**Kick-off: air-operated double diaphragm pump, 1 1/2 inch**

Our plating and effluent customers need a transfer pump that they can put beside a tank and run from the factory air line. It will move acids, plating baths and dirty waste water at 5 to 60 °C. There is often no safe electrical supply at the tank, and operators do shut the discharge valve or let the tank run empty. Neither may harm the pump.

**Targets**
- 300 l/min of water with flooded suction, at no more than 200 cycles a minute.
- Primes itself, dry, from a sump 2 m below.
- Passes 4 mm solids.
- Works on dry, unlubricated air up to 7 bar, with the discharge able to reach the same pressure.
- No louder than 85 dB(A) at 1 m.
- No more than 620 mm high, 500 mm long and 370 mm deep, everything included.
- No more than 20 kg.

**It must fit**
- Liquid pipes: flanges to ASME B16.5 class 150, 1 1/2 inch (127 mm across, four 5/8 inch holes on 98.4 mm). Both pipes arrive horizontally at the same end, suction below discharge.
- Air line: G1/2 female port.
- Floor: four M12 bolts on a 152 mm square.
- The site's earth bonding cable: one M8 terminal.

**Service**
Site fitters have hand tools only. They must reach the air controls with the liquid pipes still connected, and must be able to change every wearing part on site.

**Business**
We plan 5,000 a year. This is a mid-priced product: buyers compare prices, but they also remember leaks. Processes and suppliers are open.

---

**How much diaphragm, how much stroke**

Two diaphragms at 200 cycles a minute make 400 strokes, so 300 l/min needs 0.75 l a stroke. I can get that from a small diaphragm with a long stroke or a large one with a short stroke.

An effective diameter of 130 mm has 13,270 mm² and needs 57 mm, or 28 mm each way, plus about 6 mm of overrun. The fold I have in mind puts about 46 mm of sheet across a 34 mm gap, so it draws taut at √(46² − 34²) = 31 mm. The small diaphragm would tear itself.

I choose plates of 138 mm in a chamber of 206 mm. Treated as a cone, that is 173 mm effective, or 23,500 mm². The air valve trips 17 mm from mid-stroke, which gives at least 34 mm and 0.80 l. With some overrun I expect 40 mm and 0.94 l. Polyurethane bumpers stop the shaft at 23 mm, and metal half a millimetre later, well before the fold is taut.

The regulator may creep, so I size for 8.4 bar, 20% over the brief. Air then pushes a diaphragm with 0.84 × 23,500 = 19.7 kN, but liquid on the other face balances it. The shaft normally carries only suction, at most 0.1 × 23,500 = 2.4 kN. That is 28 MPa on the 84 mm² of an M12 stud, so a 22 mm stainless shaft with one in each end is ample.

The outer plate has a harder case. If an outlet ball leaks while the pump is stalled, full pressure bears on a plate with a vented chamber behind it. I estimate peaks of about 80 MPa in it, still to be tested. Plain polypropylene can't bear that, so each outer plate is a forged C45 core inside a 3 mm polypropylene jacket. The inner plate's collar meets the steel, so the stud clamps metal, while the diaphragm's centre bead is squeezed by about 1 mm.

**Keeping 8.4 bar inside plastic**

Acids rule out bare aluminium on the wet side, and stainless casings would leave the middle price band. The simple plastic casing is thick, unfilled polypropylene. At 5 MPa, a cautious long-term stress, a dome of 126 mm radius needs 0.84 × 126 / (2 × 5) = 10.6 mm. Cooling time rises with the square of thickness, and such walls sink and void.

I use 30% glass-filled polypropylene, made conductive with carbon black and mostly 4.5 mm thick, with ribs outside and a smooth chamber inside. The dome's membrane stress is about 12 MPa. With bending I estimate 25 to 31 MPa at the peaks, against some 70 MPa for the cold resin before the carbon goes in, and 60% of that at a knit line.

Each fluid cover is held by ten M10 screws. Pressure inside the bead pulls with 0.84 × π × 113² = 34 kN. At 11 Nm each screw gives about 5.5 kN, so the joint starts with 55 kN. It opens once creep has taken 38% of that. The loss must be measured at 60 °C, and if it is too great, the screws need springs under their heads. Four screws are long, because their heads must stand clear of the manifold pads.

Liquid enters at the bottom of each chamber and leaves at the top, so air clears itself. Each of the four checks is a loose 44.45 mm PTFE ball on a 35° cone. Ribs end its lift at 10 mm and centre it there, which leaves 10 × sin 35° = 5.7 mm for solids. The seats are separate polypropylene rings with an O-ring in each face, squeezed 25%, so a fitter changes two of them by taking off one manifold.

The manifolds are moulded on one long core that leaves by the pipe end; hence the tapered tube. The lower one has hollow feet with open slots for the floor bolts. A solid flange 25.4 mm thick would not mould soundly with them. I turn it from hollow bar and spin weld it onto a 14 mm taper. The weld has about 2,800 mm², and pressure thrust of 2.8 kN loads it to 1 MPa; pipe bolts add more, which I have yet to work out.

**A valve that can't stop halfway**

The simplest air valve is thrown directly by the shaft. Near stall the shaft creeps, and it would carry the valve to the middle, where every port is shut. The pump would stay there.

So the shaft moves only a pilot. An incoming inner plate meets a pin, pushes the small pilot block past its middle, and the block vents one of two 18 mm pistons. Supply pressure then drives the main carriage across its full 9 mm. At 8.4 bar the piston pulls with 214 N. Pressure holds the carriage down with at most 550 N, so at a friction of 0.2 it drags 110 N. Both scale with pressure, so the margin remains at low pressure until seal friction counts.

I prefer flat sliders to a close-fitting spool: pressure seats them, and they wear in. They are acetal on a hardened, lapped 420 stainless plate, greased at assembly. Lands overlap the ports by 0.2 mm a side, so supply never meets exhaust.

Everything sits in the centre housing under a cover with six M5 screws. There is 130 mm between that cover and the outlet tube, so hands and tools get in with the pipes on. The housing is gravity die cast in A356, since its ducts are cored between heavy sections, then machined from several sides. The air covers have thinner, ribbed walls and are needed in pairs, so they are die cast in A380. One design fits both ends. All are epoxy coated against splashes, with threads and screw seats masked. Spent air leaves forwards and down through a felt-lined muffler.

**Buying and building**

I buy balls, O-rings, U-cups, bronze bushes, dowels, screws, studs and the M8 inserts that are moulded into the covers. Gaskets, bumpers and felt are cut on steel-rule dies.

Bushes, shaft seals and dowels go into the housing first, then valve plate, pistons, pins, sliders and valve cover. Air covers follow, screwed on from inside. The shaft slides through and takes an inner plate with its bumper, a diaphragm and an outer plate at each end. Fluid covers, seats, balls and manifolds close the wet side; muffler, earth screw and labels finish it. Every pump is leak tested and run.

**Against the brief**

- *300 l/min at 200 cycles:* not shown yet. Displacement is 320 l/min at the bare 34 mm, which leaves 6% for backflow past the closing balls, and 377 at 40 mm. The cycle rate is to be tested: at 300 l/min water passes the balls at nearly 7 m/s, which costs suction.
- *Priming from 2 m:* to be tested.
- *4 mm solids:* met, 5.7 mm at a fully lifted ball.
- *7 bar:* missed at 60 °C. Each diaphragm's faces are equal but for the shaft's 380 mm², so the discharge can come within about 2% of the air's pressure, but the casing can't be trusted with it. At 8.4 bar even cold resin needs 52 MPa to bear a single load, with nothing left for creep or 200 pulses a minute. Mouldings and welds need burst and cycle tests at 60 °C, because warm resin is weaker and a knit line lies near the inlet manifold's peak. With about a third of the strength gone, a knit line bears 70 × 0.67 × 0.6 = 28 MPa, less what the carbon costs, against peaks of up to 31, and a burst sprays acid. Covers and manifolds need thicker walls, sized for warm resin with creep and fatigue, which add weight and cooling time.
- *Shut discharge, dry running:* to be tested. In normal dry running the valve should reverse before the bumpers meet. If it stuck with the pump dry, 19.7 kN would crush a bumper, at 72 MPa over the 273 mm² where it meets the air cover's boss, and the pilot then has only 1 mm of travel left. So each inner plate has a ring, 3.5 mm high inside a 4 mm bumper, that meets the boss 0.5 mm later. It bears on about 257 mm² at 77 MPa, and the die-cast aluminium yields near 160. The same load puts 235 MPa on the studs' 84 mm². At 40 Nm their preload would be about 17 kN and the joint would open, so they are class 70 stainless, which yields at 450 MPa, tightened with 60 Nm to about 25 kN.
- *Liquids:* to be tested by soaking for dilute acids and waste water. Missed for hydrofluoric acid and hot, strong alkali, which attack the glass, and for strong oxidising acids, which attack polypropylene itself. Some plating baths that the brief asks for are therefore excluded, and this stays open until the buyer has answered: would he pay for a second wet end, in PVDF for those acids or unfilled polypropylene cut from thick block for alkali, with diaphragms and O-rings to suit?
- *Dry air:* to be tested for slider life.
- *85 dB(A):* to be tested.
- *Size:* met, 558 high (limit 620), 446 long (500), about 331 mm deep (370).
- *20 kg:* met as drawn; I estimate about 16 kg. That leaves 4 kg for thicker walls, to be checked once they are sized.
- *Pipe flanges, G1/2, M12 pattern, M8 earth:* met. Both flanges face the same end, suction below, 127 mm across with four 16 mm holes on 98.4 mm; the 14 mm floor slots stand 152.4 mm apart. Plain plastic would hold charge, and a spark could light hydrogen over a plating bath. So covers, their round labels, manifolds and flanges are in conductive grades, black with carbon, and the casing screws bond them through the air covers to the earth screw. That path, at most 1 MΩ from each flange, is to be tested. So is strength: peaks of 31 MPa at a knit line need 31 / 0.6 = 52 MPa from the cold resin, before creep and fatigue, and carbon takes some of its 70.
- *Service:* access to the air valve is met, with the pipes on. Changing every wearing part is met: seals, sliders, diaphragms, balls and seats come out singly with hand tools. The six bronze bushes are pressed in, and a fitter has no press, so they are changed with the centre housing. I supply it as a spare with bushes, dowels and data plate in place, and hand tools swap it. It costs more than six bushes.
- *Price:* not costed, so a middle price isn't shown; parts and tooling must be quoted before release. The processes suit 5,000 a year.

Polypropylene creeps, so the casing screws must be tightened again before first use.

**Warm walls**

How thick the covers and manifolds must be depends on the conductive grade's strength at 60 °C, which has to be measured at a knit line, under steady and pulsing load, before I redraw them. The model that follows still has the thin walls, and that holds up its release.

design.py (build123d, millimetres) builds the pieces and their assembly, and ends with product, the parts list, where each made piece names the folder of its shop programs. Its other words: bodies: what moves as one, the first standing still; joins: how the copies of a body hold; joints: a tree, each at 0 in the pose drawn; holds_by: the pair that keeps a setting, or hand, or load; stops: copies that meet at the end of a range; followers: pushed along until they touch; order: each copy with the way it comes from, and how far; show: about six seconds of the product at work; pushed: stays until it is moved on; slings: cloth or cord fast to two bodies; yearly: how many are made in a year; spec: the ratings, loads, sizes and flows of such a product. Part 1 of 2:

FILE: design.py
"""Air-operated double diaphragm pump, 1 1/2 inch: bolted polypropylene on an aluminium air motor."""
from math import atan2, copysign, cos, degrees, pi, radians, sin, sqrt, tan

from build123d import *
from build123d.topology import SkipClean


CUT = Mode.SUBTRACT
UP = (Align.CENTER, Align.CENTER, Align.MIN)
DOWN = (Align.CENTER, Align.CENTER, Align.MAX)
DRAFT, CAST_DRAFT = 0.5, 1.5
SLOPE = tan(radians(DRAFT))
WALL, RIB, DRY_WALL = 4.5, 3, 2.4

# Heights above the floor, and stations along the shaft
INLET_Z, LOW_SEAM_Z, SHAFT_Z, TOP_SEAM_Z, OUTLET_Z = 75, 110, 264, 414, 494
HOUSING_X, AIR_COVER_X, SPLIT_X, PORT_X, FLANGE_X = 54, 55, 105, 148, 254

# Flanges: ASME B16.5 class 150, 1 1/2 inch; the 5/8 inch holes take the next metric drill
FLANGE_D, FLANGE_T, FLANGE_PCD, FLANGE_HOLE, FLANGE_BORE, RAISED_D, RAISED_H = 127, 25.4, 98.4, 16, 41, 73, 1.6
FLANGE_BACK_X, FLANGE_EDGE = FLANGE_X - FLANGE_T, 3
# The tube's tapered end is spun into the flange's socket under thrust, and burns off by MELT
SOCKET, SCARF, MELT = 14, 2.2, 1.5

# Manifolds
ELBOW_R, ELBOW_X, TUBE_END_X, GUSSET_H = 29, PORT_X + 5, FLANGE_BACK_X + SOCKET, 56
PAD_X, PAD_Y, PAD_R, BARREL_R, PAD_SCREWS = 61, 110, 9, 43.5, (42, 91)
TOP_PAD_H, LOW_PAD_H, BLISTER_R, BLISTER_Y = 55, 26, 22, 20
COLUMN_R, PAD_RIB_ANGLE, INSERT_D, INSERT_L, INSERT_THREAD = 8.5, 19, 11, 25, 20
FOOT_PITCH, FOOT_W, FOOT_L, TOE_H, FOOT_SLOT, FOOT_RECESS = 152.4, 52, 196, 10, 14, 28

# Ball checks
BALL_D, BALL_LIFT, WELL_R = 44.45, 10, 29
SEAT_R, SEAT_H, SEAT_FLOAT, SEAT_BORE, SEAT_LIP_Z, SEAT_ANGLE, SEAT_SKIRT = 35, 7, 0.5, 34, -10, 35, 18
SEAT_RING, SEAT_CORD, SEAT_GROOVE = 59, 2, (2.7, 1.5)  # face seals, squeezed 25%
LAND_R = WELL_R + 4
BALL_Z = SEAT_LIP_Z - SEAT_BORE / 2 / tan(radians(SEAT_ANGLE)) + BALL_D / 2 / sin(radians(SEAT_ANGLE))

# Fluid cover, with heights from the face that meets the air cover
COVER_R, RIM_H, BOLT_R, BOLTS, BOSS_D, SHORT_BOSS, LONG_BOSS = 137, 15, 124, 10, 19, 41, 76.5
DOME_R, DOME_H, CROWN_R, CROWN_H, RIB_H, MID_RING_R, COVER_RIBS = 126, 77, 45, 87, 82, 91, 20
PAD_FOOT, DUCT_R, DUCT_H, TOWER_W, TOWER_Y, PORT_H = 124, 17, 76, 65, -108, PORT_X - SPLIT_X
BOLT_HOLE, COVER_RIB, STRAP_Z, STRAP_Y, DRAIN, SPRUE_D, SPRUE_H, CAGE_L = 11, 4, 50, 95, (16, 7), 5.5, 81, 60
BOLT_PLACES = [(BOLT_R * cos(2 * pi * k / BOLTS), BOLT_R * sin(2 * pi * k / BOLTS),
                LONG_BOSS if k % 5 in (2, 3) else SHORT_BOSS) for k in range(BOLTS)]
TOP_PORT = Plane((0, TOP_SEAM_Z - SHAFT_Z, PORT_H), (0, 0, 1), (0, -1, 0))
LOW_PORT = Plane((0, LOW_SEAM_Z - SHAFT_Z, PORT_H), (0, 0, 1), (0, 1, 0))

# Diaphragms and shaft: a stroke sweeps 0.94 l, so 200 cycles a minute give 377 l/min
STROKE, CHAMBER_R, GROOVE_R, SPIGOT_H, PLATE_R = 40, 103, 114, 4, 69
TRIP, OVERRUN, BUMPER = 17, 6, (30.5, 40, 4)  # the pilot trips TRIP from mid-stroke, OVERRUN before a bumper meets
STOP_RING = (11.2, 15.4, 3.5)  # inner and outer radius, and height; this metal takes over once a bumper has given 0.5
DIAPHRAGM_T, BEAD_H, PINCH, FOLD_R, FOLD_ANGLE, PLATE_T, PLATE_HUB = 3, 8.8, 0.5, 9, 70, 6, 10
CENTRE_BEAD, CENTRE_GROOVE, COLLAR_R, PLATE_HUB_R = (5, 3), (8.5, 2), 12, 22
SHAFT_D, SHAFT_FLATS, FLAT_L, PLAY = 22, 19, 12, 0.05
CORE_R, CORE_T, CORE_RIM, CORE_AF, CORE_H, SKIN = 66, 13, 4, 35, 30, 3
STUD_L, STUD_DEPTH, STUD_HOLE = 50, 17, 12.5
DIAPHRAGM_X, REACH = SPLIT_X + SPIGOT_H, TRIP + OVERRUN
SHAFT_X, OUTER_PLATE_X = DIAPHRAGM_X - PLATE_HUB, DIAPHRAGM_X + DIAPHRAGM_T

# Air cover, with heights from its gasket face
AIR_H, AIR_RIM, AIR_BOSS, AIR_RING_R, HUB_R, HUB_H = SPLIT_X - AIR_COVER_X, 11, 24, 115.5, 67.5, 13  # the ring joins the bosses
AIR_FLOOR, HUB_SCREW_R, STOP_R, STOP_H = 6, 56, 18, SHAFT_X - BUMPER[2] - REACH - AIR_COVER_X
DOWEL_D, DOWEL_L, DOWELS, GASKET_T = 5, 12, [(-52, 15), (52, 15)], AIR_COVER_X - HOUSING_X
HUB_SCREWS = [(HUB_SCREW_R * sin(k * pi / 3), HUB_SCREW_R * cos(k * pi / 3)) for k in range(6)]

# Centre housing, about the middle of the shaft; ports to ISO 228
DRUM_R, LID_Z, LID_W, LID_L, LID_Y, LID_T, LID_H = 70, 60, 67, 92, 12, 4, 8
LID_SCREWS = [(x, LID_Y + y) for x in (-28, 28) for y in (-36, 0, 36)]
NOTCH_W, NOTCH_Y, FRONT_Y, AIR_IN_Z, EARTH_Z, DATA_Z = LID_W + 2, -36.5, -72, 48, -10, 14
G12_D, G34_D, G_PITCH = 20.96, 26.44, 1.814
EXHAUST_Z, EXHAUST_ANGLE, EXHAUST_REACH = -26, 45, 61
EXHAUST = Plane(Pos(0, 0, EXHAUST_Z) * Rot(90 + EXHAUST_ANGLE, 0, 0)).offset(EXHAUST_REACH)
AIR_IN = Plane((0, FRONT_Y, AIR_IN_Z), (1, 0, 0), (0, -1, 0))

# Air valve; a slider's ports are (pitch, width, length), and its lands are LAP wider than a port on each side
CAVITY, CAVITY_Y, FLOOR_Z, VALVE_PLATE_T, PLATE_PLAY = (44, 65, 6.5), 18.5, 26, 4.8, 0.6
MAIN_Y, VALVE_Z, MAIN_PORTS, PILOT_PORTS, LAP = 28, 41, (9, 5, 22), (8.5, 2.5, 5), 0.2
SEAL_SHEET, SEAL_T, SEAL_ROOM, SEAL_R = 1.2, 1, 0.5, 3.5  # squeezed by 17%, with room to spread
SEAL_LOBES = [(29, 11, 0), (11, 20, 10), (31, 30, MAIN_Y)]  # width, length, place
DUCT_Z, AIR_DUCT, PILOT_Z, PILOT_DRILL, PILOT_RISER, PILOT_GROOVE = 16.5, (22, 9, 3), 21, 4, 3.3, 2
PLATE_SCREWS = [(x, MAIN_Y + y) for x in (-15, 15) for y in (-18.5, 18.5)]
PISTON_D, PIN_D, NECK_D, KNOB_L, NECK_L, LASH, NOSE_L = 18, 8, 5, 2, 3, 0.2, 3
SHAFT_BUSH, PISTON_BUSH, PIN_BUSH = (SHAFT_D, 25, 20, 28, 1.5), (PISTON_D, 20, 20, 22, 1), (PIN_D, 12, 30, 16, 2)
GLAND_D, GLAND_H, LEAD_IN = 30, 8, 0.5
BUSH_SEATS = [((0, 0), SHAFT_BUSH[1], GLAND_D, GLAND_H),  # place, seat, counterbore and its depth
              ((MAIN_Y, VALVE_Z), PISTON_BUSH[1], PISTON_BUSH[3] + 0.5, PISTON_BUSH[4] + PILOT_GROOVE),
              ((0, VALVE_Z), PIN_BUSH[1], PIN_BUSH[3] + 0.5, PIN_BUSH[4])]
PISTON_TIP, PISTON_GROOVE, PIN_TIP, PIN_GROOVE = 12.3, (12, 26.5, 32), 10.2, (5.6, 23, 25)
PORT_FACE_Z, VALVE_TRAVEL = FLOOR_Z + VALVE_PLATE_T, MAIN_PORTS[0]
SLIDER_H, PISTON_L = 19, AIR_COVER_X - VALVE_TRAVEL / 2 - PISTON_TIP
PILOT_TRAVEL = CAVITY[0] - 2 * (PIN_TIP + KNOB_L + NECK_L - LASH)
PIN_L = DIAPHRAGM_X - PLATE_T - TRIP - PIN_TIP + LASH
GASKET_HOLES = [(SHAFT_D + 3, [(0, 0)]), (PISTON_D, [(MAIN_Y, VALVE_Z)]), (PIN_D + 2, [(0, VALVE_Z)]), (9, HUB_SCREWS),
                (DOWEL_D + 0.2, DOWELS)]

# Tapped holes: thread, tap drill, thread depth, drilled depth
HUB_TAP, LID_TAP, PLATE_TAP, EARTH_TAP = (8, 6.8, 15, 17), (5, 4.2, 12.5, 14), (4, 3.3, 8.3, 9.5), (8, 6.8, 16, 18)
AIR_IN_TAP, EXHAUST_TAP, TIE_TAP = (G12_D, 19, 16, 20), (G34_D, 24.5, 28, 32), (4, 3.3, 9.5, 11)
SHAFT_TAP, CORE_TAP, SUPPLY_HOLE = (12, 10.2, 27, 31), (12, 10.2, 20, 23), (13, 64)
DOWEL_HOLE = (DOWEL_D, 4.8, 7, 8)  # likewise, but reamed

# Muffler, with heights from the exhaust's face
CAP_R, CAP_T, SKIRT, NECK_THREAD, HEX_AF, HEX_H, END_R, END_H = 43, 3, 7, 14, 30, 19, 36, 6
SHELL_R, SHELL_T, SHELL_L, LINER_T, TIE_R, TIE_BOSS, TIE_L, MUFFLER_TURN = 39, 0.6, 146, 3, 25, 17, 150, 22
PERF_D, PERF_AROUND, PERF_BANDS, PERF_BAND = 2.2, 54, 18, 7.5
SHELL_Z, PERF_EDGE = HEX_H + CAP_T, (SHELL_L - PERF_BANDS * PERF_BAND) / 2

DATA_PLATE, VALVE_LABEL, LABEL_Y, ROUND_LABEL_D, DATA_T, FILM_T = (52, 25, 2), (34, 18, 2), -8, 84, 0.5, 0.3
ROUND_LABEL_T = 1.5


def revolved(*points):
    """A round body about Z from its half section; a third number rounds that corner."""
    with BuildPart() as body:
        with BuildSketch(Plane.XZ) as section:
            Polygon(*[p[:2] for p in points], align=None)
            for r, z, radius in [p for p in points if len(p) == 3]:
                fillet(section.vertices().sort_by_distance((r, z, 0))[0], radius)
        revolve(axis=Axis.Z)
    return body.part


def peg(start, way, d, length, draft=DRAFT):
    """A drafted round boss or cored hole, d across at its start."""
    return Solid.make_cone(d / 2, d / 2 - length * tan(radians(draft)), length, Plane(start, z_dir=way))


def ring_rib(r, root, top, draft=DRAFT, t=RIB):
    flare = abs(top - root) * tan(radians(draft))
    return revolved((r - t / 2 - flare, root), (r + t / 2 + flare, root), (r + t / 2, top), (r - t / 2, top))


def drilled(d, depth):
    """A blind hole down from z = 0, with the drill's point."""
    return revolved((0, 0), (d / 2, 0), (d / 2, -depth), (0, -depth - d / 2 * tan(radians(20))))


def tapped(thread, drill, thread_depth, depth):
    with BuildPart() as hole:
        add(drilled(drill, depth))
        Cylinder(thread / 2, thread_depth, align=DOWN)
    return hole.part


# ---------------------------------------------------------------- Liquid side

def pad_outline(inset=0):
    """The face on which a manifold meets a fluid cover."""
    x, y = PAD_X / 2 - inset, PAD_Y / 2 - inset
    with BuildSketch() as outline:
        Trapezoid(2 * x + 0.4, y, 90 - DRAFT, align=(Align.CENTER, Align.MIN))
        fillet(outline.vertices().group_by(Axis.Y)[-1], PAD_R - inset)
        mirror(about=Plane.XZ)
        Circle(BARREL_R - inset)
    return outline.sketch


def pad_pockets(depth, column_r=COLUMN_R):
    """Coring in a pad, round its well and the four columns that the screws clamp; ribs tie them together and centre the seat."""
    with BuildPart() as pockets:
        with BuildSketch():
            add(pad_outline(RIB))
            Circle(LAND_R, mode=CUT)
            with GridLocations(*PAD_SCREWS, 2, 2):
                Circle(column_r, mode=CUT)
            for angle in (-PAD_RIB_ANGLE, PAD_RIB_ANGLE, 90):
                Rectangle(RIB - 1, PAD_Y - PAD_R, rotation=angle, mode=CUT)
        extrude(amount=depth, taper=DRAFT)
    return pockets.part


def well(depth):
    """The bore behind a pad's face; half a seat floats in its mouth, and seals on the end of its wall."""
    mouth = SEAT_R + SEAT_FLOAT
    return revolved((0, 0), (mouth + 0.3, 0), (mouth, SEAT_H / 2), (WELL_R, SEAT_H / 2),
                    (WELL_R - (depth - SEAT_H / 2) * SLOPE, depth), (0, depth))


def guides(height):
    """Four ribs in a well that guide the ball and lean in to end its lift."""
    gap, stop = BALL_D / 2 + 0.8, BALL_Z + BALL_LIFT + BALL_D / sqrt(2)
    with BuildPart() as ribs:
        with BuildSketch(Plane.XY.offset(SEAT_H / 2)), PolarLocations(WELL_R + 1, 4, 45):
            Rectangle(20, RIB - 0.4, align=(Align.MAX, Align.CENTER))
        extrude(amount=height - SEAT_H / 2, taper=-DRAFT)
        add(revolved((0, 0), (gap + 0.4, 0), (gap, stop - gap), (12, stop - 12), (11, height), (0, height)), mode=CUT)
    return ribs.part


def blister(r, skirt=2):
    """A half ball on z = 0 with a drafted skirt under it."""
    with BuildPart() as bump:
        with BuildSketch(Plane.XZ):
            with BuildLine():
                CenterArc((0, 0), r, 0, 90)
                Polyline((0, r), (0, -skirt), (r + skirt * SLOPE, -skirt), (r, 0))
            make_face()
        revolve(axis=Axis.Z)
    return bump.part


def tube_r(x):
    return ELBOW_R + (x + ELBOW_X) * SLOPE  # the tube tapers with its core


def tube(inset=0):
    """A manifold's tube along X, from its elbow to the flange; with an inset, its bore."""
    return Pos(-ELBOW_X, 0, 0) * Rot(0, -90, 0) * blister(ELBOW_R - inset, ELBOW_X + TUBE_END_X + inset)


def riser(x, seam, pad_h, inset=0):
    """The branch from a pad's face up to the tube's axis; with an inset, the room inside it."""
    r, neck = WELL_R + WALL - inset, tube_r(x) - 0.4 - inset
    with BuildPart() as branch:
        add(revolved((0, 0), (r + 4, 0), (r + 3, pad_h - WALL - 1), (r, pad_h - 2), (neck, seam), (0, seam)))
        if x < 0:
            add(peg((PORT_X - ELBOW_X, 0, seam), (0, 0, -1), 2 * neck - 1, seam - pad_h + WALL, -DRAFT))
    return branch.part


def blisters(pad_h, inset=0):
    return [Pos(0, y, pad_h) * blister(BLISTER_R - inset, 2 + inset) for y in (-BLISTER_Y, BLISTER_Y)]


def manifold_body(seam, pad_h, pad):
    """The tube with two pads, whose faces lie seam below it, and a taper for the flange's weld."""
    r = tube_r(FLANGE_BACK_X)
    with BuildPart() as body:
        add(tube())
        add(Plane.YZ.offset(FLANGE_BACK_X) * revolved((r + SCARF, -SOCKET), (r + SCARF, 2 * SOCKET), (r - 2 * SCARF, 2 * SOCKET)), mode=CUT)
        add([Pos(x, 0, -seam) * part for x in (-PORT_X, PORT_X) for part in (pad, riser(x, seam, pad_h))])
    return body.part


def manifold_port(x, seam, pad_h, ball):
    """All that is hollow in one pad of a manifold."""
    with BuildPart() as coring:
        Box(PAD_Y, PAD_Y, pad_h - DRY_WALL, align=UP)
        if ball:
            add(blisters(pad_h, DRY_WALL))
        add(pad_pockets(seam - WALL), mode=Mode.INTERSECT)
        add(Pos(-x, 0, seam) * tube(), mode=CUT)
    with BuildPart() as room:
        add(riser(x, seam, pad_h, WALL))
        if ball:
            add(blisters(pad_h, WALL))
        Cylinder(BARREL_R, SEAT_H, align=UP)
        add(well(seam), mode=Mode.INTERSECT)
        if ball:
            add(guides(seam), mode=CUT)
        add(coring.part)
        with GridLocations(*PAD_SCREWS, 2, 2):
            add(peg((0, 0, pad_h + 1), (0, 0, -1), 9.5, pad_h + 1, -DRAFT))
    return Pos(x, 0, -seam) * room.part


def make_outlet_manifold():
    seam, r = OUTLET_Z - TOP_SEAM_Z, tube_r(FLANGE_BACK_X)
    with BuildPart() as pad:
        extrude(pad_outline(), TOP_PAD_H + 1)
        for side in (-1, 1):  # its top is drafted both ways from the parting
            split(bisect_by=Plane((0, side * (PAD_SCREWS[1] - COLUMN_R) / 2, TOP_PAD_H), z_dir=(0, -side * SLOPE, -1)))
        add(blisters(TOP_PAD_H))
    with BuildPart() as outlet:
        add(manifold_body(seam, TOP_PAD_H, pad.part))
        with Locations((FLANGE_BACK_X - MELT, 0, -GUSSET_H)):
            Box(FLANGE_BACK_X - PORT_X - BARREL_R, RIB, GUSSET_H / 2, align=(Align.MAX, Align.CENTER, Align.MIN))
        with BuildSketch(Plane((FLANGE_BACK_X - MELT, 0, 0))):
            Polygon((0, -r - 10), (0, r + 10), (-14, r - 2), (-14, 2 - r), align=None)
        extrude(amount=RIB / 2, both=True)
        add(tube(WALL), mode=CUT)
        for x in (-PORT_X, PORT_X):
            add(manifold_port(x, seam, TOP_PAD_H, ball=True), mode=CUT)
    return outlet.part


def foot(inset=0):
    """A wedge foot with two open bolt slots, on z = 0; with an inset, the room inside it."""
    toe, lean = FOOT_L / 2 - inset, 1 if inset else -1
    top, knee = INLET_Z + 14 - 1.2 * inset, TOE_H - 0.4 * inset
    with BuildPart() as wedge:
        with BuildSketch(Plane.YZ):
            Polygon((-toe - 0.2 * lean, 0), (toe + 0.2 * lean, 0), (toe, knee), (23, top), (-23, top), (-toe, knee), align=None)
        extrude(amount=FOOT_W, both=True)
        with BuildSketch():
            Rectangle(FOOT_W - 2 * inset, 2 * FOOT_L)
        extrude(amount=top, taper=DRAFT * lean, mode=Mode.INTERSECT)
        for width, z, taper in ((FOOT_SLOT, 0, -lean), (FOOT_RECESS, TOE_H + 0.5 - 1.2 * inset, -1)):
            with BuildSketch(Plane.XY.offset(z)), GridLocations(0, FOOT_PITCH + 40, 1, 2):
                SlotCenterToCenter(40, width + 2 * inset, rotation=90)
            extrude(amount=INLET_Z if z else TOE_H + 1, taper=taper, mode=CUT)
    return wedge.part


def saddle(x):
    """Fills the undercut between the inlet's tube and the back of a pad."""
    with BuildPart() as fill:
        with BuildSketch():
            SlotCenterPoint((x + BARREL_R, 0), (-ELBOW_X, 0), 2 * tube_r(x + BARREL_R))
        extrude(amount=LOW_SEAM_Z - LOW_PAD_H - INLET_Z, taper=-DRAFT)
        add(peg((x, 0, 0), (0, 0, 1), 2 * BARREL_R + 0.8, LOW_PAD_H), mode=Mode.INTERSECT)
    return fill.part


def make_inlet_manifold():
    seam, feet = LOW_SEAM_Z - INLET_Z, [Pos(x * FOOT_PITCH / 2, 0, -INLET_Z) for x in (-1, 1)]
    with BuildPart() as pad:
        extrude(pad_outline(), LOW_PAD_H, taper=-DRAFT)
    with BuildPart() as inlet:
        with BuildSketch(Plane((FLANGE_BACK_X - MELT, 0, 0))):  # two gussets behind the flange
            Rectangle(20, RIB + 1, align=(Align.MAX, Align.CENTER))
        extrude(amount=GUSSET_H, taper=DRAFT)
        split(bisect_by=Plane((FLANGE_BACK_X - 3, 0, GUSSET_H), z_dir=(3, 0, -1)))
        mirror(about=Plane.XY)
        add([place * foot() for place in feet])
        add([place * foot(inset=3.6) for place in feet], mode=CUT)
        add(manifold_body(seam, LOW_PAD_H, pad.part), rotation=(180, 0, 0))
        add([saddle(-PORT_X), saddle(PORT_X)])
        add(tube(WALL), mode=CUT)
        for x in (-PORT_X, PORT_X):
            add(manifold_port(x, seam, LOW_PAD_H, ball=False), rotation=(180, 0, 0), mode=CUT)
    return inlet.part


def make_flange():
    r, face, bore = FLANGE_D / 2, FLANGE_T - RAISED_H, FLANGE_BORE / 2
    socket = tube_r(FLANGE_BACK_X)
    with BuildPart() as flange:  # cut from solid, and welded onto the tube
        add(revolved((bore, FLANGE_T), (RAISED_D / 2, FLANGE_T), (RAISED_D / 2 + 0.5, face), (r, face, FLANGE_EDGE), (r, 0),
                     (socket, 0), (socket - SCARF, SOCKET), (tube_r(TUBE_END_X) - WALL, SOCKET), (bore, face)))
        with PolarLocations(FLANGE_PCD / 2, 4, 45):
            Hole(FLANGE_HOLE / 2)
    return flange.part


def dome(inset=0):
    """The fluid cover's dome; with an inset, the chamber under it."""
    r, foot_z = CHAMBER_R + 5 - inset, -1 if inset else RIM_H - 3
    with BuildPart() as body:
        with BuildSketch(Plane.YZ):
            with Locations((0, DOME_H - DOME_R)):
                Circle(DOME_R - inset)
            Polygon((0, foot_z), (r, foot_z), (r - 1.5, CROWN_H), (0, CROWN_H), align=None, mode=Mode.INTERSECT)
        revolve(axis=Axis.Z)
    return body.part


def crown():
    """A dry ring on the dome, with ribs that carry the round label clear of the sprue's stub."""
    bore, root = ROUND_LABEL_D / 2 + 0.2, DOME_H - 12
    with BuildPart() as ring:
        add(revolved((bore - 0.2, root), (CROWN_R + 0.3, root), (CROWN_R, CROWN_H, 2), (bore, CROWN_H)))
        with BuildSketch(Plane.XY.offset(CROWN_H - ROUND_LABEL_T)), PolarLocations(bore + 1, BOLTS):
            Rectangle(28, RIB - 0.6, align=(Align.MAX, Align.CENTER))
        extrude(amount=root - CROWN_H + ROUND_LABEL_T, taper=-DRAFT)
        add(revolved((0, root), (SPRUE_D / 2 + 0.2, root), (SPRUE_D / 2, SPRUE_H + 0.3 * SPRUE_D), (0, SPRUE_H)))
    return ring.part


def outlet_duct(inset=0):
    """The passage from the crown up to the top pad."""
    start, end = (TOP_PORT.origin.Y, CROWN_R + 1) if inset else (PAD_FOOT + 2, CROWN_R - 2)
    r, back = DUCT_R - 0.9 * inset, RIM_H - RIB + 0.55 * inset
    with BuildPart() as duct:
        with BuildSketch():
            with Locations((0, DUCT_H - DUCT_R)):
                Circle(r)
            Polygon((-r - 0.5, back), (r + 0.5, back), (r, DUCT_H - DUCT_R), (-r, DUCT_H - DUCT_R), align=None)
        extrude(amount=start - end, taper=DRAFT)
    return Plane.XZ.offset(-start) * duct.part


def duct_strap():
    """The dome runs on under the duct and then levels out, to carry its hoop load across."""
    with BuildPart() as strap:
        add(dome())
        split(bisect_by=Plane((0, STRAP_Y, STRAP_Z), z_dir=(0, -SLOPE, 1)))
        with BuildSketch(Plane.XZ.offset(-STRAP_Y)), Locations((0, STRAP_Z + WALL / 2)):
            Rectangle(2 * DUCT_R, WALL)
        extrude(amount=STRAP_Y, taper=-DRAFT)
    return strap.part


def duct_drain():
    with BuildPart() as slot:
        with BuildSketch(Plane((0, CROWN_R + DRAIN[1] / 2, DUCT_H - WALL - 2))):
            SlotOverall(*DRAIN)
        extrude(amount=-DUCT_R, taper=-DRAFT)
    return slot.part


def inlet_tower(inset=0):
    """The domed housing of the lower ball, between two long bolts."""
    r = BARREL_R - 0.4 - inset
    with BuildPart() as tower:
        add(Pos(0, TOWER_Y, PORT_H) * Rot(-90, 0, 0) * blister(r, PAD_FOOT + TOWER_Y + 2 + inset))
        split(bisect_by=Plane.XY.offset(PORT_H))
        extrude(tower.faces().sort_by(Axis.Z)[0], amount=PORT_H - RIM_H + WALL - inset - 0.6, taper=-DRAFT)
        with BuildSketch(Plane.XZ.offset(COVER_R)):
            Trapezoid(TOWER_W + 1 - 2 * inset, 2 * PORT_H + 2, 90 - DRAFT, align=(Align.CENTER, Align.MIN))
        extrude(amount=-COVER_R / 2, taper=DRAFT, mode=Mode.INTERSECT)
    return tower.part


def barrel_chamfer(inset=0):
    return Plane((0, PAD_FOOT, LONG_BOSS + 1), z_dir=(0, 1, -1)).offset(inset)


def chamber_outline(inset=0):
    return peg((0, 0, 0), (0, 0, 1), 2 * (CHAMBER_R - 1.2 + WALL - inset), CROWN_H)


def tower_head():
    """The room over the lower ball's cage, open to the chamber."""
    return inlet_tower(WALL) & chamber_outline(WALL)


def cover_port(port):
    """All that is hollow behind one pad of the fluid cover."""
    depth = abs(port.origin.Y) - PAD_FOOT - 3.4
    with BuildPart() as coring:
        if port is LOW_PORT:
            with BuildSketch(port.offset(depth - 1)):
                Circle(BARREL_R - RIB - 0.3)
                Circle(LAND_R + 0.3, mode=CUT)
                Rectangle(PAD_Y, RIB - 0.4, mode=CUT)
                with Locations((RIM_H - 1.2 - PORT_H, 0)):
                    Rectangle(PAD_Y, TOWER_W - 3.6, align=(Align.MIN, Align.CENTER), mode=Mode.INTERSECT)
            extrude(amount=CAGE_L - depth, taper=DRAFT)
            add(chamber_outline(), mode=CUT)
        add(port * pad_pockets(depth, INSERT_D / 2 + 4))
        if port is TOP_PORT:
            split(bisect_by=barrel_chamfer(RIB))
    with BuildPart() as room:
        if port is TOP_PORT:
            add(outlet_duct(WALL))
            add(duct_strap(), mode=CUT)
            add(port * well(PAD_FOOT), mode=Mode.INTERSECT)
            add(port * well(depth))
        else:
            add(port * (well(CAGE_L) - guides(CAGE_L + 1)))
            with BuildSketch(Plane.XZ.offset(PAD_FOOT + 3)):  # a flat keeps the wall over the bead's groove
                Rectangle(WELL_R, 2 * RIM_H + 1.2)
            extrude(amount=-CAGE_L, taper=-DRAFT, mode=CUT)
        add(coring.part)
    return room.part


def insert_body():
    """Stands in the mould; the plastic fills its knurl and two grooves."""
    r = INSERT_D / 2
    grooves = [p for z in (6, 16) for p in ((r, z), (r - 0.7, z), (r - 0.7, z + 3), (r, z + 3))]
    return revolved((0, 0), (r, 0), *grooves, (r, INSERT_L), (0, INSERT_L))


def insert_places(port):
    return [port.location * place for place in GridLocations(*PAD_SCREWS, 2, 2)]


def cover_bolt_holes():
    """Those of the long bosses are square, which cores out the corners where they join the pads."""
    with BuildPart() as holes:
        for x, y, h in BOLT_PLACES:
            with BuildSketch(Plane((x, y, h))):
                RectangleRounded(BOLT_HOLE, BOLT_HOLE, 1.5) if h == LONG_BOSS else Circle(BOLT_HOLE / 2)
            extrude(amount=-h, taper=-DRAFT)
    return holes.solids()


def cover_ribs():
    """Radial ribs and two rings, under one cone."""
    spokes = [Rot(0, 0, (k + 0.5) * 360 / COVER_RIBS) for k in range(COVER_RIBS) if k % BOLTS not in (4, 5)]
    with BuildPart() as ribs:
        add(ring_rib(BOLT_R + 1, RIM_H - 1, SHORT_BOSS - 1, t=COVER_RIB))
        Box(2 * COVER_R, 2 * PAD_FOOT - 12, 2 * CROWN_H, mode=Mode.INTERSECT)
        add(ring_rib(MID_RING_R, RIM_H + 10, DOME_H - 10, t=DRY_WALL))
        with BuildSketch(Plane.XY.offset(RIM_H - 1)), Locations(spokes), Locations((CROWN_R - 2, 0)):
            Rectangle(BOLT_R - CROWN_R + 3, COVER_RIB + 0.3, align=(Align.MIN, Align.CENTER))
        extrude(amount=RIB_H, taper=DRAFT)
        add(revolved((0, 0), (COVER_R, 0), (COVER_R, SHORT_BOSS - 2), (BOLT_R - 2, SHORT_BOSS - 2), (MID_RING_R - 4, 62),
                     (CROWN_R - 1, RIB_H), (0, RIB_H)), mode=Mode.INTERSECT)
        # Low webs lead the dome's pull straight to each short bolt, and others stiffen the hollow rim
        with BuildSketch(Plane.XY.offset(RIM_H - 1)):
            with Locations([Rot(0, 0, degrees(atan2(y, x))) * Pos(BOLT_R - 8, 0) for x, y, h in BOLT_PLACES if h == SHORT_BOSS]):
                Rectangle(BOLT_R - MID_RING_R - 8, COVER_RIB, align=(Align.MAX, Align.CENTER))
        extrude(amount=18, taper=DRAFT)
        with BuildSketch(), Locations(spokes), Locations((COVER_R - 2, 0)):
            Rectangle(COVER_R - GROOVE_R - 4, RIB, align=(Align.MAX, Align.CENTER))
        extrude(amount=RIM_H - 2, taper=-DRAFT)
    return ribs.part


def cover_pad(port):
    seam = port.origin.Y
    with BuildPart() as pad:
        with BuildSketch(port):
            add(pad_outline())
        extrude(amount=abs(seam) - PAD_FOOT + 1)
        add(peg((0, 0, RIM_H - 3), (0, 0, 1), 2 * COVER_R - 0.2, PAD_R, -DRAFT))
        with BuildSketch(Plane((0, seam, 0))):
            Rectangle(PAD_Y + 0.3, 2 * (abs(seam) - PAD_FOOT) + 0.8)
        extrude(amount=2 * PORT_H, taper=DRAFT, mode=Mode.INTERSECT)
        if port is TOP_PORT:
            split(bisect_by=barrel_chamfer())
    return pad.part


def make_fluid_cover():
    under, lip = RIM_H - 3.5, SPIGOT_H + DIAPHRAGM_T - PINCH
    with BuildPart() as cover:
        # Rim, with the lip that pinches the diaphragm and the groove for its bead
        add(revolved((CHAMBER_R - 1, RIM_H), (COVER_R - 0.2, RIM_H, 3), (COVER_R, 0), (COVER_R - 3, 0), (COVER_R - 3.2, under),
                     (GROOVE_R + 2.8, under), (GROOVE_R + 2.6, 0), (GROOVE_R + 0.1, 0), (GROOVE_R - 0.1, under),
                     (CHAMBER_R + 4, under), (CHAMBER_R + 3.8, lip), (CHAMBER_R - 0.8, lip, 2.5)))
        add([dome(), crown()])
        add(cover_ribs())
        add([peg(place, (0, 0, -1), BOSS_D, place[2] - RIM_H + 1, -DRAFT) for place in BOLT_PLACES])
        add([peg((x, y, 0), (0, 0, 1), BOSS_D - 2.4, RIM_H - 1, -DRAFT) for x, y, _ in BOLT_PLACES])
        with BuildSketch(Plane.XY.offset(LONG_BOSS - WALL)):
            with Locations([(x, copysign(PAD_FOOT - 2, y)) for x, y, h in BOLT_PLACES if h == LONG_BOSS]):
                Rectangle(BOSS_D - 1, 6)
        extrude(amount=RIM_H + WALL - LONG_BOSS - 1, taper=-DRAFT)
        add([outlet_duct(), inlet_tower()])
        add([cover_pad(TOP_PORT), cover_pad(LOW_PORT)])
        add(dome(WALL), mode=CUT)
        add([tower_head(), duct_drain()], mode=CUT)
        add([cover_port(TOP_PORT), cover_port(LOW_PORT)], mode=CUT)
        add(cover_bolt_holes(), mode=CUT)
        add([place * insert_body() for port in (TOP_PORT, LOW_PORT) for place in insert_places(port)], mode=CUT)
    return cover.part


def make_seat():
    """A funnel that drains, stiffened by a skirt, with an O-ring groove in each face of its rim."""
    h, bore, outer, (width, deep) = SEAT_H / 2, SEAT_BORE / 2, SEAT_RING / 2 + SEAT_CORD, SEAT_GROOVE
    mouth = bore + (h - SEAT_LIP_Z) * tan(radians(SEAT_ANGLE))
    groove = revolved((outer - width, h - deep, 0.4), (outer, h - deep, 0.4), (outer + 0.1, h), (outer - width - 0.1, h))
    with BuildPart() as seat:
        add(revolved((bore - 0.1, -SEAT_SKIRT), (bore + 4.8, -SEAT_SKIRT), (bore + 5.2, SEAT_LIP_Z - 2, 4), (WELL_R - 1, -h),
                     (SEAT_R, -h), (SEAT_R - 0.1, h), (mouth, h), (bore, SEAT_LIP_Z)))
        add([groove, groove.mirror(Plane.XY)], mode=CUT)
    return seat.part


def make_diaphragm():
    """A rolling fold between two sealing beads; the plates squeeze only the centre bead."""
    t, bore, bead, (wide, high) = DIAPHRAGM_T, COLLAR_R, GROOVE_R - 0.8, CENTRE_BEAD
    middle = (PLATE_R - 1 + CHAMBER_R) / 2
    half = CHAMBER_R - middle - FOLD_R * tan(radians(FOLD_ANGLE / 2))
    with BuildPart() as diaphragm:
        with BuildSketch(Plane.XZ):
            with BuildLine():
                FilletPolyline((bore + 1, t / 2), (middle - half, t / 2), (middle, t / 2 + half * tan(radians(FOLD_ANGLE))),
                               (middle + half, t / 2), (bead - 1, t / 2), radius=FOLD_R)
            trace(line_width=t)
            Polygon((bead - 5.4, 0), (bead, 0), (bead - 0.5, BEAD_H), (bead - 4.7, BEAD_H), align=None)
            Polygon((bore, -high), (bore + wide - 0.3, -high), (bore + wide + 0.3, t), (bore, t), align=None)
        revolve(axis=Axis.Z)
    return diaphragm.part


def core_forging(stock=0):
    """A tapered disc with a hexagon on top and, below, a pad that the inner plate's collar meets."""
    with BuildPart() as core:
        add(revolved((0, -stock), (COLLAR_R - 1 - stock / 6, -stock), (COLLAR_R - 0.5, SKIN, 2), (CORE_R, SKIN),
                     (CORE_R - 0.4, SKIN + CORE_RIM, 2), (0.6 * CORE_AF + 2, SKIN + CORE_T), (0, SKIN + CORE_T)))
        with BuildSketch(Plane.XY.offset(CORE_H)) as flats:
            RegularPolygon(CORE_AF / 2 - 1, 6, major_radius=False)
            fillet(flats.vertices(), 2)
        extrude(amount=SKIN + CORE_T - CORE_H, taper=-5)
        fillet(core.faces().filter_by(Plane.XY).sort_by(Axis.Z)[-2].inner_wires()[0].edges(), 2)
    return core.part


def make_plate_core():
    with BuildPart() as core:
        add(core_forging())
        add(tapped(*CORE_TAP), rotation=(180, 0, 0), mode=CUT)
    return core.part


def make_outer_plate():
    """A jacket that keeps the liquid off the steel core; a 41 mm socket turns the core through it."""
    shoulder = CORE_T + 2 * SKIN
    with BuildPart() as plate:
        add(revolved((0, 0), (PLATE_R, 0, 4), (PLATE_R - 0.2, CORE_RIM + 2 * SKIN, 4), (0.6 * CORE_AF + 4, shoulder), (0, shoulder)))
        with BuildSketch(Plane.XY.offset(shoulder)):
            RegularPolygon(CORE_AF / 2 + SKIN, 6, major_radius=False)
        extrude(amount=CORE_H + SKIN - shoulder, taper=DRAFT)
        add(core_forging(), mode=CUT)
    return plate.part


# ---------------------------------------------------------------- Air side

def make_inner_plate(stock=0):
    """Its collar meets the outer plate's core, so the stud clamps metal; the groove takes the centre bead, and the ring backs up the bumper."""
    back, collar, (wide, deep) = PLATE_HUB - PLATE_T, PLATE_HUB + DIAPHRAGM_T, CENTRE_GROOVE
    bore, outer, tip = STOP_RING[0], STOP_RING[1], -STOP_RING[2] - stock
    return revolved((STUD_HOLE / 2, -stock), (bore - 0.1, -stock), (bore, tip), (outer, tip), (outer + 0.1, -stock),
                    (PLATE_HUB_R - stock / 8, -stock), (PLATE_HUB_R + 0.5, back, 1.5), (PLATE_R, back),
                    (PLATE_R - 0.2, PLATE_HUB, 4), (COLLAR_R + wide + 0.3, PLATE_HUB, 1), (COLLAR_R + wide, PLATE_HUB - deep),
                    (COLLAR_R, PLATE_HUB - deep, 0.5), (COLLAR_R - 0.2, collar), (STUD_HOLE / 2 + 0.4, collar))


def make_bumper():
    return sleeve(*BUMPER)  # stretched onto the inner plate's ring


def make_shaft():
    r = (SHAFT_D - PLAY) / 2
    with BuildPart() as shaft:
        add(revolved((0, 0), (r, 0), (r, SHAFT_X - 2), (r - 0.8, SHAFT_X), (0, SHAFT_X)))
        add(Pos(0, 0, SHAFT_X) * tapped(*SHAFT_TAP), mode=CUT)
        mirror(about=Plane.XY)
        with Locations((0, 0, SHAFT_X)), GridLocations(0, SHAFT_FLATS + 10, 1, 2):
            Box(SHAFT_D, 10, FLAT_L, align=DOWN, mode=CUT)
    return shaft.part


def air_cover_casting(stock=0):
    """The ribbed dish as cast, with stock on its three sealing faces."""
    back, top, ribs_z = AIR_H - 4, AIR_H + SPIGOT_H + stock, AIR_H - AIR_BOSS
    with BuildPart() as cover:
        for start, crest in ((0, [(HUB_R - 2, 1.5), (AIR_RING_R, ribs_z + 1), (AIR_RING_R, back + 1)]),
                             (180 / BOLTS, [(HUB_R - 2, HUB_H + 1), (83, HUB_H + 1), (AIR_RING_R, AIR_H - AIR_RIM - 3),
                                            (COVER_R - 2, AIR_H - AIR_RIM + 1), (COVER_R - 2, back + 1)])):
            add(air_cover_ribs(start, [*crest, (HUB_R - 2, back + 1)]))
        add(revolved((0, -stock), (HUB_R - stock / 20, -stock), (HUB_R + HUB_H / 20, HUB_H, 2), (81, HUB_H, 3), (107, back),
                     (COVER_R - 3.8, back, 1.5), (COVER_R - 3.4, AIR_H - AIR_RIM), (COVER_R - 0.3, AIR_H - AIR_RIM, 2),
                     (COVER_R, AIR_H + stock), (GROOVE_R - 0.2, AIR_H + stock), (GROOVE_R - 0.4, top), (0, top)))
        add(ring_rib(AIR_RING_R, back + 1, ribs_z + 0.5, CAST_DRAFT))
        add([peg((x, y, ribs_z), (0, 0, 1), BOSS_D, AIR_BOSS - 2, -CAST_DRAFT) for x, y, _ in BOLT_PLACES])
        add([peg((x, y, HUB_H + 1), (0, 0, -1), 28, HUB_H + 1 + stock, CAST_DRAFT) for x, y in HUB_SCREWS])
        # The air chamber, with a boss for the bumper, and wells for the screws' heads
        lip = AIR_H + SPIGOT_H
        add(revolved((0, STOP_H), (STOP_R, STOP_H), (STOP_R + 0.4, AIR_FLOOR, 1.5), (HUB_R - 5, AIR_FLOOR),
                     (HUB_R - 4.4, HUB_H + 4.5, 2), (79, HUB_H + 4.5, 2), (CHAMBER_R - 1.5, back + 0.5),
                     (CHAMBER_R - 0.5, lip - 1), (CHAMBER_R + 2, lip + 1), (0, lip + 1)), mode=CUT)
        add([peg((x, y, AIR_FLOOR), (0, 0, 1), 17, HUB_H, -2) for x, y in HUB_SCREWS], mode=CUT)
        add(air_cover_holes(), mode=CUT)
    return cover.part


def air_cover_ribs(start, section):
    with BuildPart() as ribs:
        with BuildSketch(), PolarLocations(100, BOLTS, start):
            Rectangle(80, 4)
        extrude(amount=AIR_H, taper=-1)
        add(revolved(*section), mode=Mode.INTERSECT)
    return ribs.part


def air_cover_holes():
    """Cored holes for shaft, pilot pin, screws and air; two air ports let one cover fit either end."""
    with BuildPart() as holes:
        with BuildSketch(Plane.XY.offset(-1)):
            Circle(SHAFT_D / 2 + 1)
            with Locations((0, VALVE_Z)):
                Circle(PIN_D / 2 + 1)
            with Locations(*HUB_SCREWS):
                Circle(4.5)
            with Locations((-MAIN_Y, DUCT_Z), (MAIN_Y, DUCT_Z)):
                RectangleRounded(*AIR_DUCT)
        extrude(amount=STOP_H + 2, taper=-CAST_DRAFT)
    return holes.part


def make_air_cover():
    with BuildPart() as cover:
        add(air_cover_casting())
        with PolarLocations(BOLT_R, BOLTS):
            Cylinder(5, AIR_H, align=UP, mode=CUT)
        with Locations(*DOWELS):
            Cylinder(DOWEL_D / 2 + PLAY, AIR_FLOOR, align=UP, mode=CUT)
    return cover.part


def make_air_gasket():
    """Hard fibre sheet, which takes the screws' full preload."""
    with BuildPart() as gasket:
        with BuildSketch():
            Circle(DRUM_R)
            for d, places in GASKET_HOLES:
                with Locations(*places):
                    Circle(d / 2, mode=CUT)
            with Locations((-MAIN_Y, DUCT_Z), (MAIN_Y, DUCT_Z)):
                RectangleRounded(*AIR_DUCT, mode=CUT)
        extrude(amount=GASKET_T)
    return gasket.part


def housing_end_rooms():
    """Cored from the +X end: the exhaust plenum, a pocket over it, and the air ducts, of which the front one is blind."""
    end = Plane((HOUSING_X + 2, 0, 0), (0, 1, 0), (1, 0, 0))
    with BuildPart() as rooms:
        with BuildSketch(end) as plenum:
            Circle(DRUM_R - 6)
            split(bisect_by=Plane.XZ.offset(-7))
            Circle(GLAND_D / 2 + 4.5, mode=CUT)
            with PolarLocations(HUB_SCREW_R + 10, 6, 30):
                SlotCenterToCenter(20, 16, mode=CUT)
            fillet([v for v in plenum.vertices() if v.Y > 6 or v.Y < -1 and Vector(v).length > DRUM_R - 6], 4)
        extrude(amount=-HOUSING_X - 2, taper=1)
        with BuildSketch(end), Locations((-MAIN_Y, DUCT_Z), (MAIN_Y, DUCT_Z)):
            RectangleRounded(*AIR_DUCT)
        extrude(amount=MAIN_PORTS[0] - MAIN_PORTS[1] - HOUSING_X, taper=1)
        with BuildSketch(end) as pocket:
            Polygon((-16, 26), (-16, 41), (-31, 41), (-33, 55), (-45, 44), (-38, 26), align=None)
            fillet(pocket.vertices(), 4)
        extrude(amount=10 - HOUSING_X, taper=CAST_DRAFT)
    return rooms.part


def housing_top_rooms():
    """Cored from above: two chamber ports, the exhaust port between them, and the pilot's vent groove."""
    pitch, width, length = MAIN_PORTS
    with BuildPart() as rooms:
        for x, bottom in ((-pitch, DUCT_Z - 2), (0, 2), (pitch, DUCT_Z - 2)):
            with BuildSketch(Plane((x, MAIN_Y, FLOOR_Z + 2))):
                RectangleRounded(width, length, 1.5)
            extrude(amount=bottom - FLOOR_Z - 2, taper=1)
        with BuildSketch(Plane((0, 10, FLOOR_Z + 2))):
            RectangleRounded(PILOT_RISER, 24, 1)
        extrude(amount=-6, taper=2)
    return rooms.part


def housing_casting(stock=0):
    """The drum as cast, with stock on its ends, its top and its two port faces."""
    with BuildPart() as drum:
        Cylinder(DRUM_R, 2 * (HOUSING_X + stock), rotation=(0, 90, 0))
        with BuildSketch(Plane((0, LID_Y, LID_Z + stock))):
            RectangleRounded(LID_W, LID_L, 8)
        extrude(amount=-32, taper=-CAST_DRAFT)
        with BuildSketch(Plane.XZ.offset(-FRONT_Y)), Locations((0, 5)):
            RectangleRounded(56, 48, 3)
        extrude(amount=-9, taper=-3)
        add(peg(AIR_IN.offset(-36).origin, AIR_IN.z_dir, 31, 36 + stock, CAST_DRAFT))
        add(peg(EXHAUST.offset(-24).origin, EXHAUST.z_dir, 37, 24 + stock, CAST_DRAFT))
        with BuildSketch(Plane((0, NOTCH_Y + stock, LID_Z + stock))):
            Rectangle(NOTCH_W - 2 * stock, 2 * DRUM_R, align=(Align.CENTER, Align.MIN))
        extrude(amount=12, taper=-2 if stock else 0, mode=CUT)
        end = housing_end_rooms()
        add([end, end.mirror(Plane.YZ), housing_top_rooms()], mode=CUT)
        add(peg((0, FRONT_Y + 3, EARTH_Z), (0, 1, 0), 17, 20, CAST_DRAFT))
    return drum.part


def seal_outline(room=0):
    with BuildSketch() as outline:
        for width, length, y in SEAL_LOBES:
            with Locations((0, y)):
                RectangleRounded(width + 2 * room, length + 2 * room, SEAL_R + room)
    return outline.sketch


def housing_end_cuts():
    """Machined from the +X end: bush seats with lead-ins, screw and dowel holes, and the pilot's way to the back of the piston."""
    lead = LEAD_IN / tan(radians(30))
    with BuildPart() as cuts:
        for at, seat, bore, depth in BUSH_SEATS:
            add(Pos(*at) * revolved((0, 0), (bore / 2 + LEAD_IN, 0), (bore / 2, -lead), (bore / 2, -depth), (seat / 2 + LEAD_IN, -depth),
                                    (seat / 2, -depth - lead), (seat / 2, -HOUSING_X), (0, -HOUSING_X)))
        add([Pos(*at) * tapped(*size) for size, places in ((HUB_TAP, HUB_SCREWS), (DOWEL_HOLE, DOWELS)) for at in places])
        add(Pos(0, PILOT_Z) * drilled(PILOT_DRILL, HOUSING_X - PILOT_PORTS[0] + 1))
        with BuildSketch():
            SlotCenterPoint((MAIN_Y / 2, (PILOT_Z + VALVE_Z) / 2), (MAIN_Y, VALVE_Z), PILOT_DRILL)
        extrude(amount=-PILOT_GROOVE)
    return Plane.YZ.offset(HOUSING_X) * cuts.part


def make_housing():
    lid_tap, plate_tap, end = tapped(*LID_TAP), tapped(*PLATE_TAP), housing_end_cuts()
    with BuildPart() as housing:
        add(housing_casting())
        with BuildSketch(Plane((0, CAVITY_Y, FLOOR_Z))):
            RectangleRounded(*CAVITY)
        extrude(amount=DRUM_R, mode=CUT)
        with BuildSketch(Plane.XY.offset(FLOOR_Z)):  # the seal lies in a recess, so the valve plate seats on metal
            add(seal_outline(SEAL_ROOM))
        extrude(amount=-SEAL_T, mode=CUT)
        add([end, end.mirror(Plane.YZ)], mode=CUT)
        add([Pos(x * PILOT_PORTS[0], 0, FLOOR_Z) * drilled(PILOT_RISER, FLOOR_Z - PILOT_Z) for x in (-1, 1)], mode=CUT)
        add([Pos(x, y, LID_Z) * lid_tap for x, y in LID_SCREWS], mode=CUT)
        add([Pos(x, y, FLOOR_Z) * plate_tap for x, y in PLATE_SCREWS], mode=CUT)
        add([AIR_IN * tapped(*AIR_IN_TAP), AIR_IN * drilled(*SUPPLY_HOLE)], mode=CUT)  # G1/2 port
        add(Pos(0, FRONT_Y, EARTH_Z) * Rot(90, 0, 0) * tapped(*EARTH_TAP), mode=CUT)
        add(EXHAUST * tapped(*EXHAUST_TAP), mode=CUT)  # G3/4 port
    return housing.part


def valve_ports(room=0):
    with BuildSketch() as ports:
        with Locations((0, MAIN_Y)), GridLocations(MAIN_PORTS[0], 0, 3, 1):
            RectangleRounded(MAIN_PORTS[1] + 2 * room, MAIN_PORTS[2] + 2 * room, 1.5)
        with GridLocations(PILOT_PORTS[0], 0, 3, 1):
            Circle(PILOT_RISER / 2 + room if room else PILOT_PORTS[1] / 2)
    return ports.sketch


def make_valve_plate():
    with BuildPart() as plate:
        with BuildSketch():
            with Locations((0, CAVITY_Y)):
                RectangleRounded(CAVITY[0] - PLATE_PLAY, CAVITY[1] - PLATE_PLAY, CAVITY[2])
            add(valve_ports(), mode=CUT)
            with Locations(*PLATE_SCREWS):
                Circle(2.25, mode=CUT)
        extrude(amount=VALVE_PLATE_T)
    return plate.part


def make_plate_seal():
    with BuildPart() as seal:
        with BuildSketch():
            add(seal_outline())
            add(valve_ports(SEAL_ROOM), mode=CUT)
        extrude(amount=SEAL_SHEET)
    return seal.part


def slider(ports, tip):
    """A cup that joins two ports and at mid-travel shuts all, with a boxed fork at each end for the neck of a piston or pin."""
    pitch, width, length = ports
    neck, land, axis_z = tip + KNOB_L, width + 2 * LAP, VALVE_Z - PORT_FACE_Z
    with BuildPart() as cup:
        with BuildSketch(Plane.XY.offset(SLIDER_H)):
            Rectangle(2 * (neck + NECK_L - LASH), 14.4)
            Rectangle(2 * pitch - land + 1, 16, mode=CUT)
        extrude(amount=axis_z - 4 - SLIDER_H, taper=DRAFT)
        with BuildSketch():
            Rectangle(2 * (neck + LASH) + 0.2, 9.8)
        extrude(amount=SLIDER_H - RIB, taper=DRAFT, mode=CUT)
        with BuildSketch(Plane.YZ):
            Trapezoid(NECK_D + 0.8, axis_z + NECK_D / 2 + 0.7, 89, align=(Align.CENTER, Align.MIN))
        extrude(amount=2 * neck, both=True, mode=CUT)
        with BuildSketch():
            RectangleRounded(2 * pitch + land, length + 2 * RIB, 2)
        extrude(amount=SLIDER_H, taper=-DRAFT)
        with BuildSketch():
            RectangleRounded(2 * pitch - land, length, 1)
        extrude(amount=SLIDER_H - RIB, taper=DRAFT, mode=CUT)
        if land > WALL:
            with BuildSketch(Plane.XY.offset(SLIDER_H)), GridLocations(2 * pitch, 8.5, 2, 3):
                SlotOverall(7, 2, rotation=90)
            extrude(amount=4 - SLIDER_H, taper=DRAFT, mode=CUT)
    return cup.part


def make_carriage():
    return slider(MAIN_PORTS, PISTON_TIP)


def make_pilot_block():
    return slider(PILOT_PORTS, PIN_TIP)


def make_piston():
    """Its nose stops on the air cover's bare face; a notch lets the air under it."""
    r, neck, back, (root, start, end) = PISTON_D / 2 - 0.1, KNOB_L + NECK_L, PISTON_L - NOSE_L, PISTON_GROOVE
    with BuildPart() as piston:
        add(revolved((0, 0), (4.5, 0.1), (4.5, KNOB_L - 0.05), (NECK_D / 2, KNOB_L), (NECK_D / 2, neck), (4.5, neck + 0.05),
                     (4.5, start - 3.5), (r, start - 3), (r, start - 0.1), (root / 2, start), (root / 2, end), (r, end + 0.1),
                     (r, back - 0.5), (root / 2, back), (root / 2, PISTON_L), (3, PISTON_L), (1.7, neck + 2.5), (0, neck + 2.5)))
        with Locations((0, 0, PISTON_L)):
            Box(2, PISTON_D, NOSE_L, mode=CUT)
    return piston.part


def make_pilot_pin():
    """Drawn into the valve cavity, it shows its O-ring, which is changed there."""
    r, n, neck, (root, start, end) = (PIN_D - PLAY) / 2, NECK_D / 2, KNOB_L + NECK_L, PIN_GROOVE
    return revolved((0, 0), (r, 0), (r, KNOB_L), (n, KNOB_L), (n, neck), (r, neck), (r, start), (root / 2, start),
                    (root / 2, end), (r, end), (r, PIN_L - LEAD_IN), (r - LEAD_IN, PIN_L), (0, PIN_L))


def lid_outline():
    with BuildSketch() as outline:
        with Locations((0, LID_Y)):
            RectangleRounded(LID_W, LID_L, 8)
        with Locations(*LID_SCREWS):
            Circle(2.75, mode=CUT)
    return outline.sketch


def make_valve_cover():
    with BuildPart() as lid:
        with BuildSketch(Plane((0, LID_Y, 0))):
            RectangleRounded(LID_W, LID_L, 8)
        extrude(amount=LID_T, taper=3)
        with BuildSketch(Plane((0, LID_Y, LID_T))):
            RectangleRounded(CAVITY[0] + 1, LID_L - 6, 8)
        extrude(amount=LID_H - LID_T, taper=30)
        fillet(lid.edges().group_by(Axis.Z)[-1], 3)
        with BuildSketch(Plane((0, LID_Y + 4, 0))):
            RectangleRounded(CAVITY[0] - 6, CAVITY[1] - 3, 6)
        extrude(amount=LID_H - LID_T, taper=20, mode=CUT)
        # Two ribs keep the sliders down on the plate
        with BuildSketch(Plane.XY.offset(LID_T + 1)), Locations((0, 0), (0, MAIN_Y)):
            RectangleRounded(24, 4, 1.5)
        extrude(amount=PORT_FACE_Z + SLIDER_H + 0.6 - LID_Z - SEAL_T - LID_T - 1, taper=CAST_DRAFT)
        add([peg((x, y, 0), (0, 0, 1), 5.5, LID_T, -3) for x, y in LID_SCREWS], mode=CUT)
    return lid.part


def make_cover_gasket():
    with BuildPart() as gasket:
        with BuildSketch():
            add(lid_outline())
            with Locations((0, CAVITY_Y)):
                RectangleRounded(*CAVITY, mode=CUT)
        extrude(amount=SEAL_SHEET)
    return gasket.part


# ---------------------------------------------------------------- Muffler and labels

def neck_cap_casting(stock=0):
    r = G34_D / 2 + stock
    with BuildPart() as cap:
        with BuildSketch(Plane.XY.offset(HEX_H)):
            RegularPolygon(HEX_AF / 2, 6, major_radius=False)
        extrude(amount=-HEX_H, taper=1)
        add(revolved((0, -NECK_THREAD), (r - stock / 2, -NECK_THREAD), (r, 0), (r, HEX_H), (CAP_R - 0.3, HEX_H, 3),
                     (CAP_R, SHELL_Z + SKIRT), (SHELL_R + 0.5, SHELL_Z + SKIRT), (SHELL_R + 0.1, SHELL_Z), (0, SHELL_Z)))
        add([peg((x, 0, SHELL_Z), (0, 0, 1), 9, TIE_BOSS, CAST_DRAFT) for x in (-TIE_R, TIE_R)])
        add(peg((0, 0, SHELL_Z), (0, 0, -1), 20, SHELL_Z + NECK_THREAD, CAST_DRAFT), mode=CUT)
    return cap.part

def make_neck_cap():
    r, root = G34_D / 2, G34_D / 2 - 1.3
    with BuildPart() as cap:  # G3/4 male
        add(neck_cap_casting())
        add(revolved((root, -3), (r + 1, -3), (r + 1, 0), (root, 0)), mode=CUT)
        add(revolved((root, -NECK_THREAD), (r + 1, -NECK_THREAD), (r + 1, 2.3 - NECK_THREAD)), mode=CUT)
        add([Pos(x, 0, SHELL_Z + TIE_BOSS) * tapped(*TIE_TAP) for x in (-TIE_R, TIE_R)], mode=CUT)
    return cap.part


def make_end_cap():
    with BuildPart() as cap:
        add(revolved((0, END_H), (END_R - 3.5, END_H, 1), (END_R - 3, 0), (SHELL_R + 0.1, 0), (SHELL_R + 0.5, -SKIRT),
                     (CAP_R, -SKIRT), (CAP_R - 0.3, CAP_T, 2), (END_R + 0.5, CAP_T, 1), (END_R, CAP_T + END_H, 2),
                     (0, CAP_T + END_H)))
        add([peg((x, 0, END_H), (0, 0, 1), 4.5, CAP_T, -3) for x in (-TIE_R, TIE_R)], mode=CUT)
    return cap.part
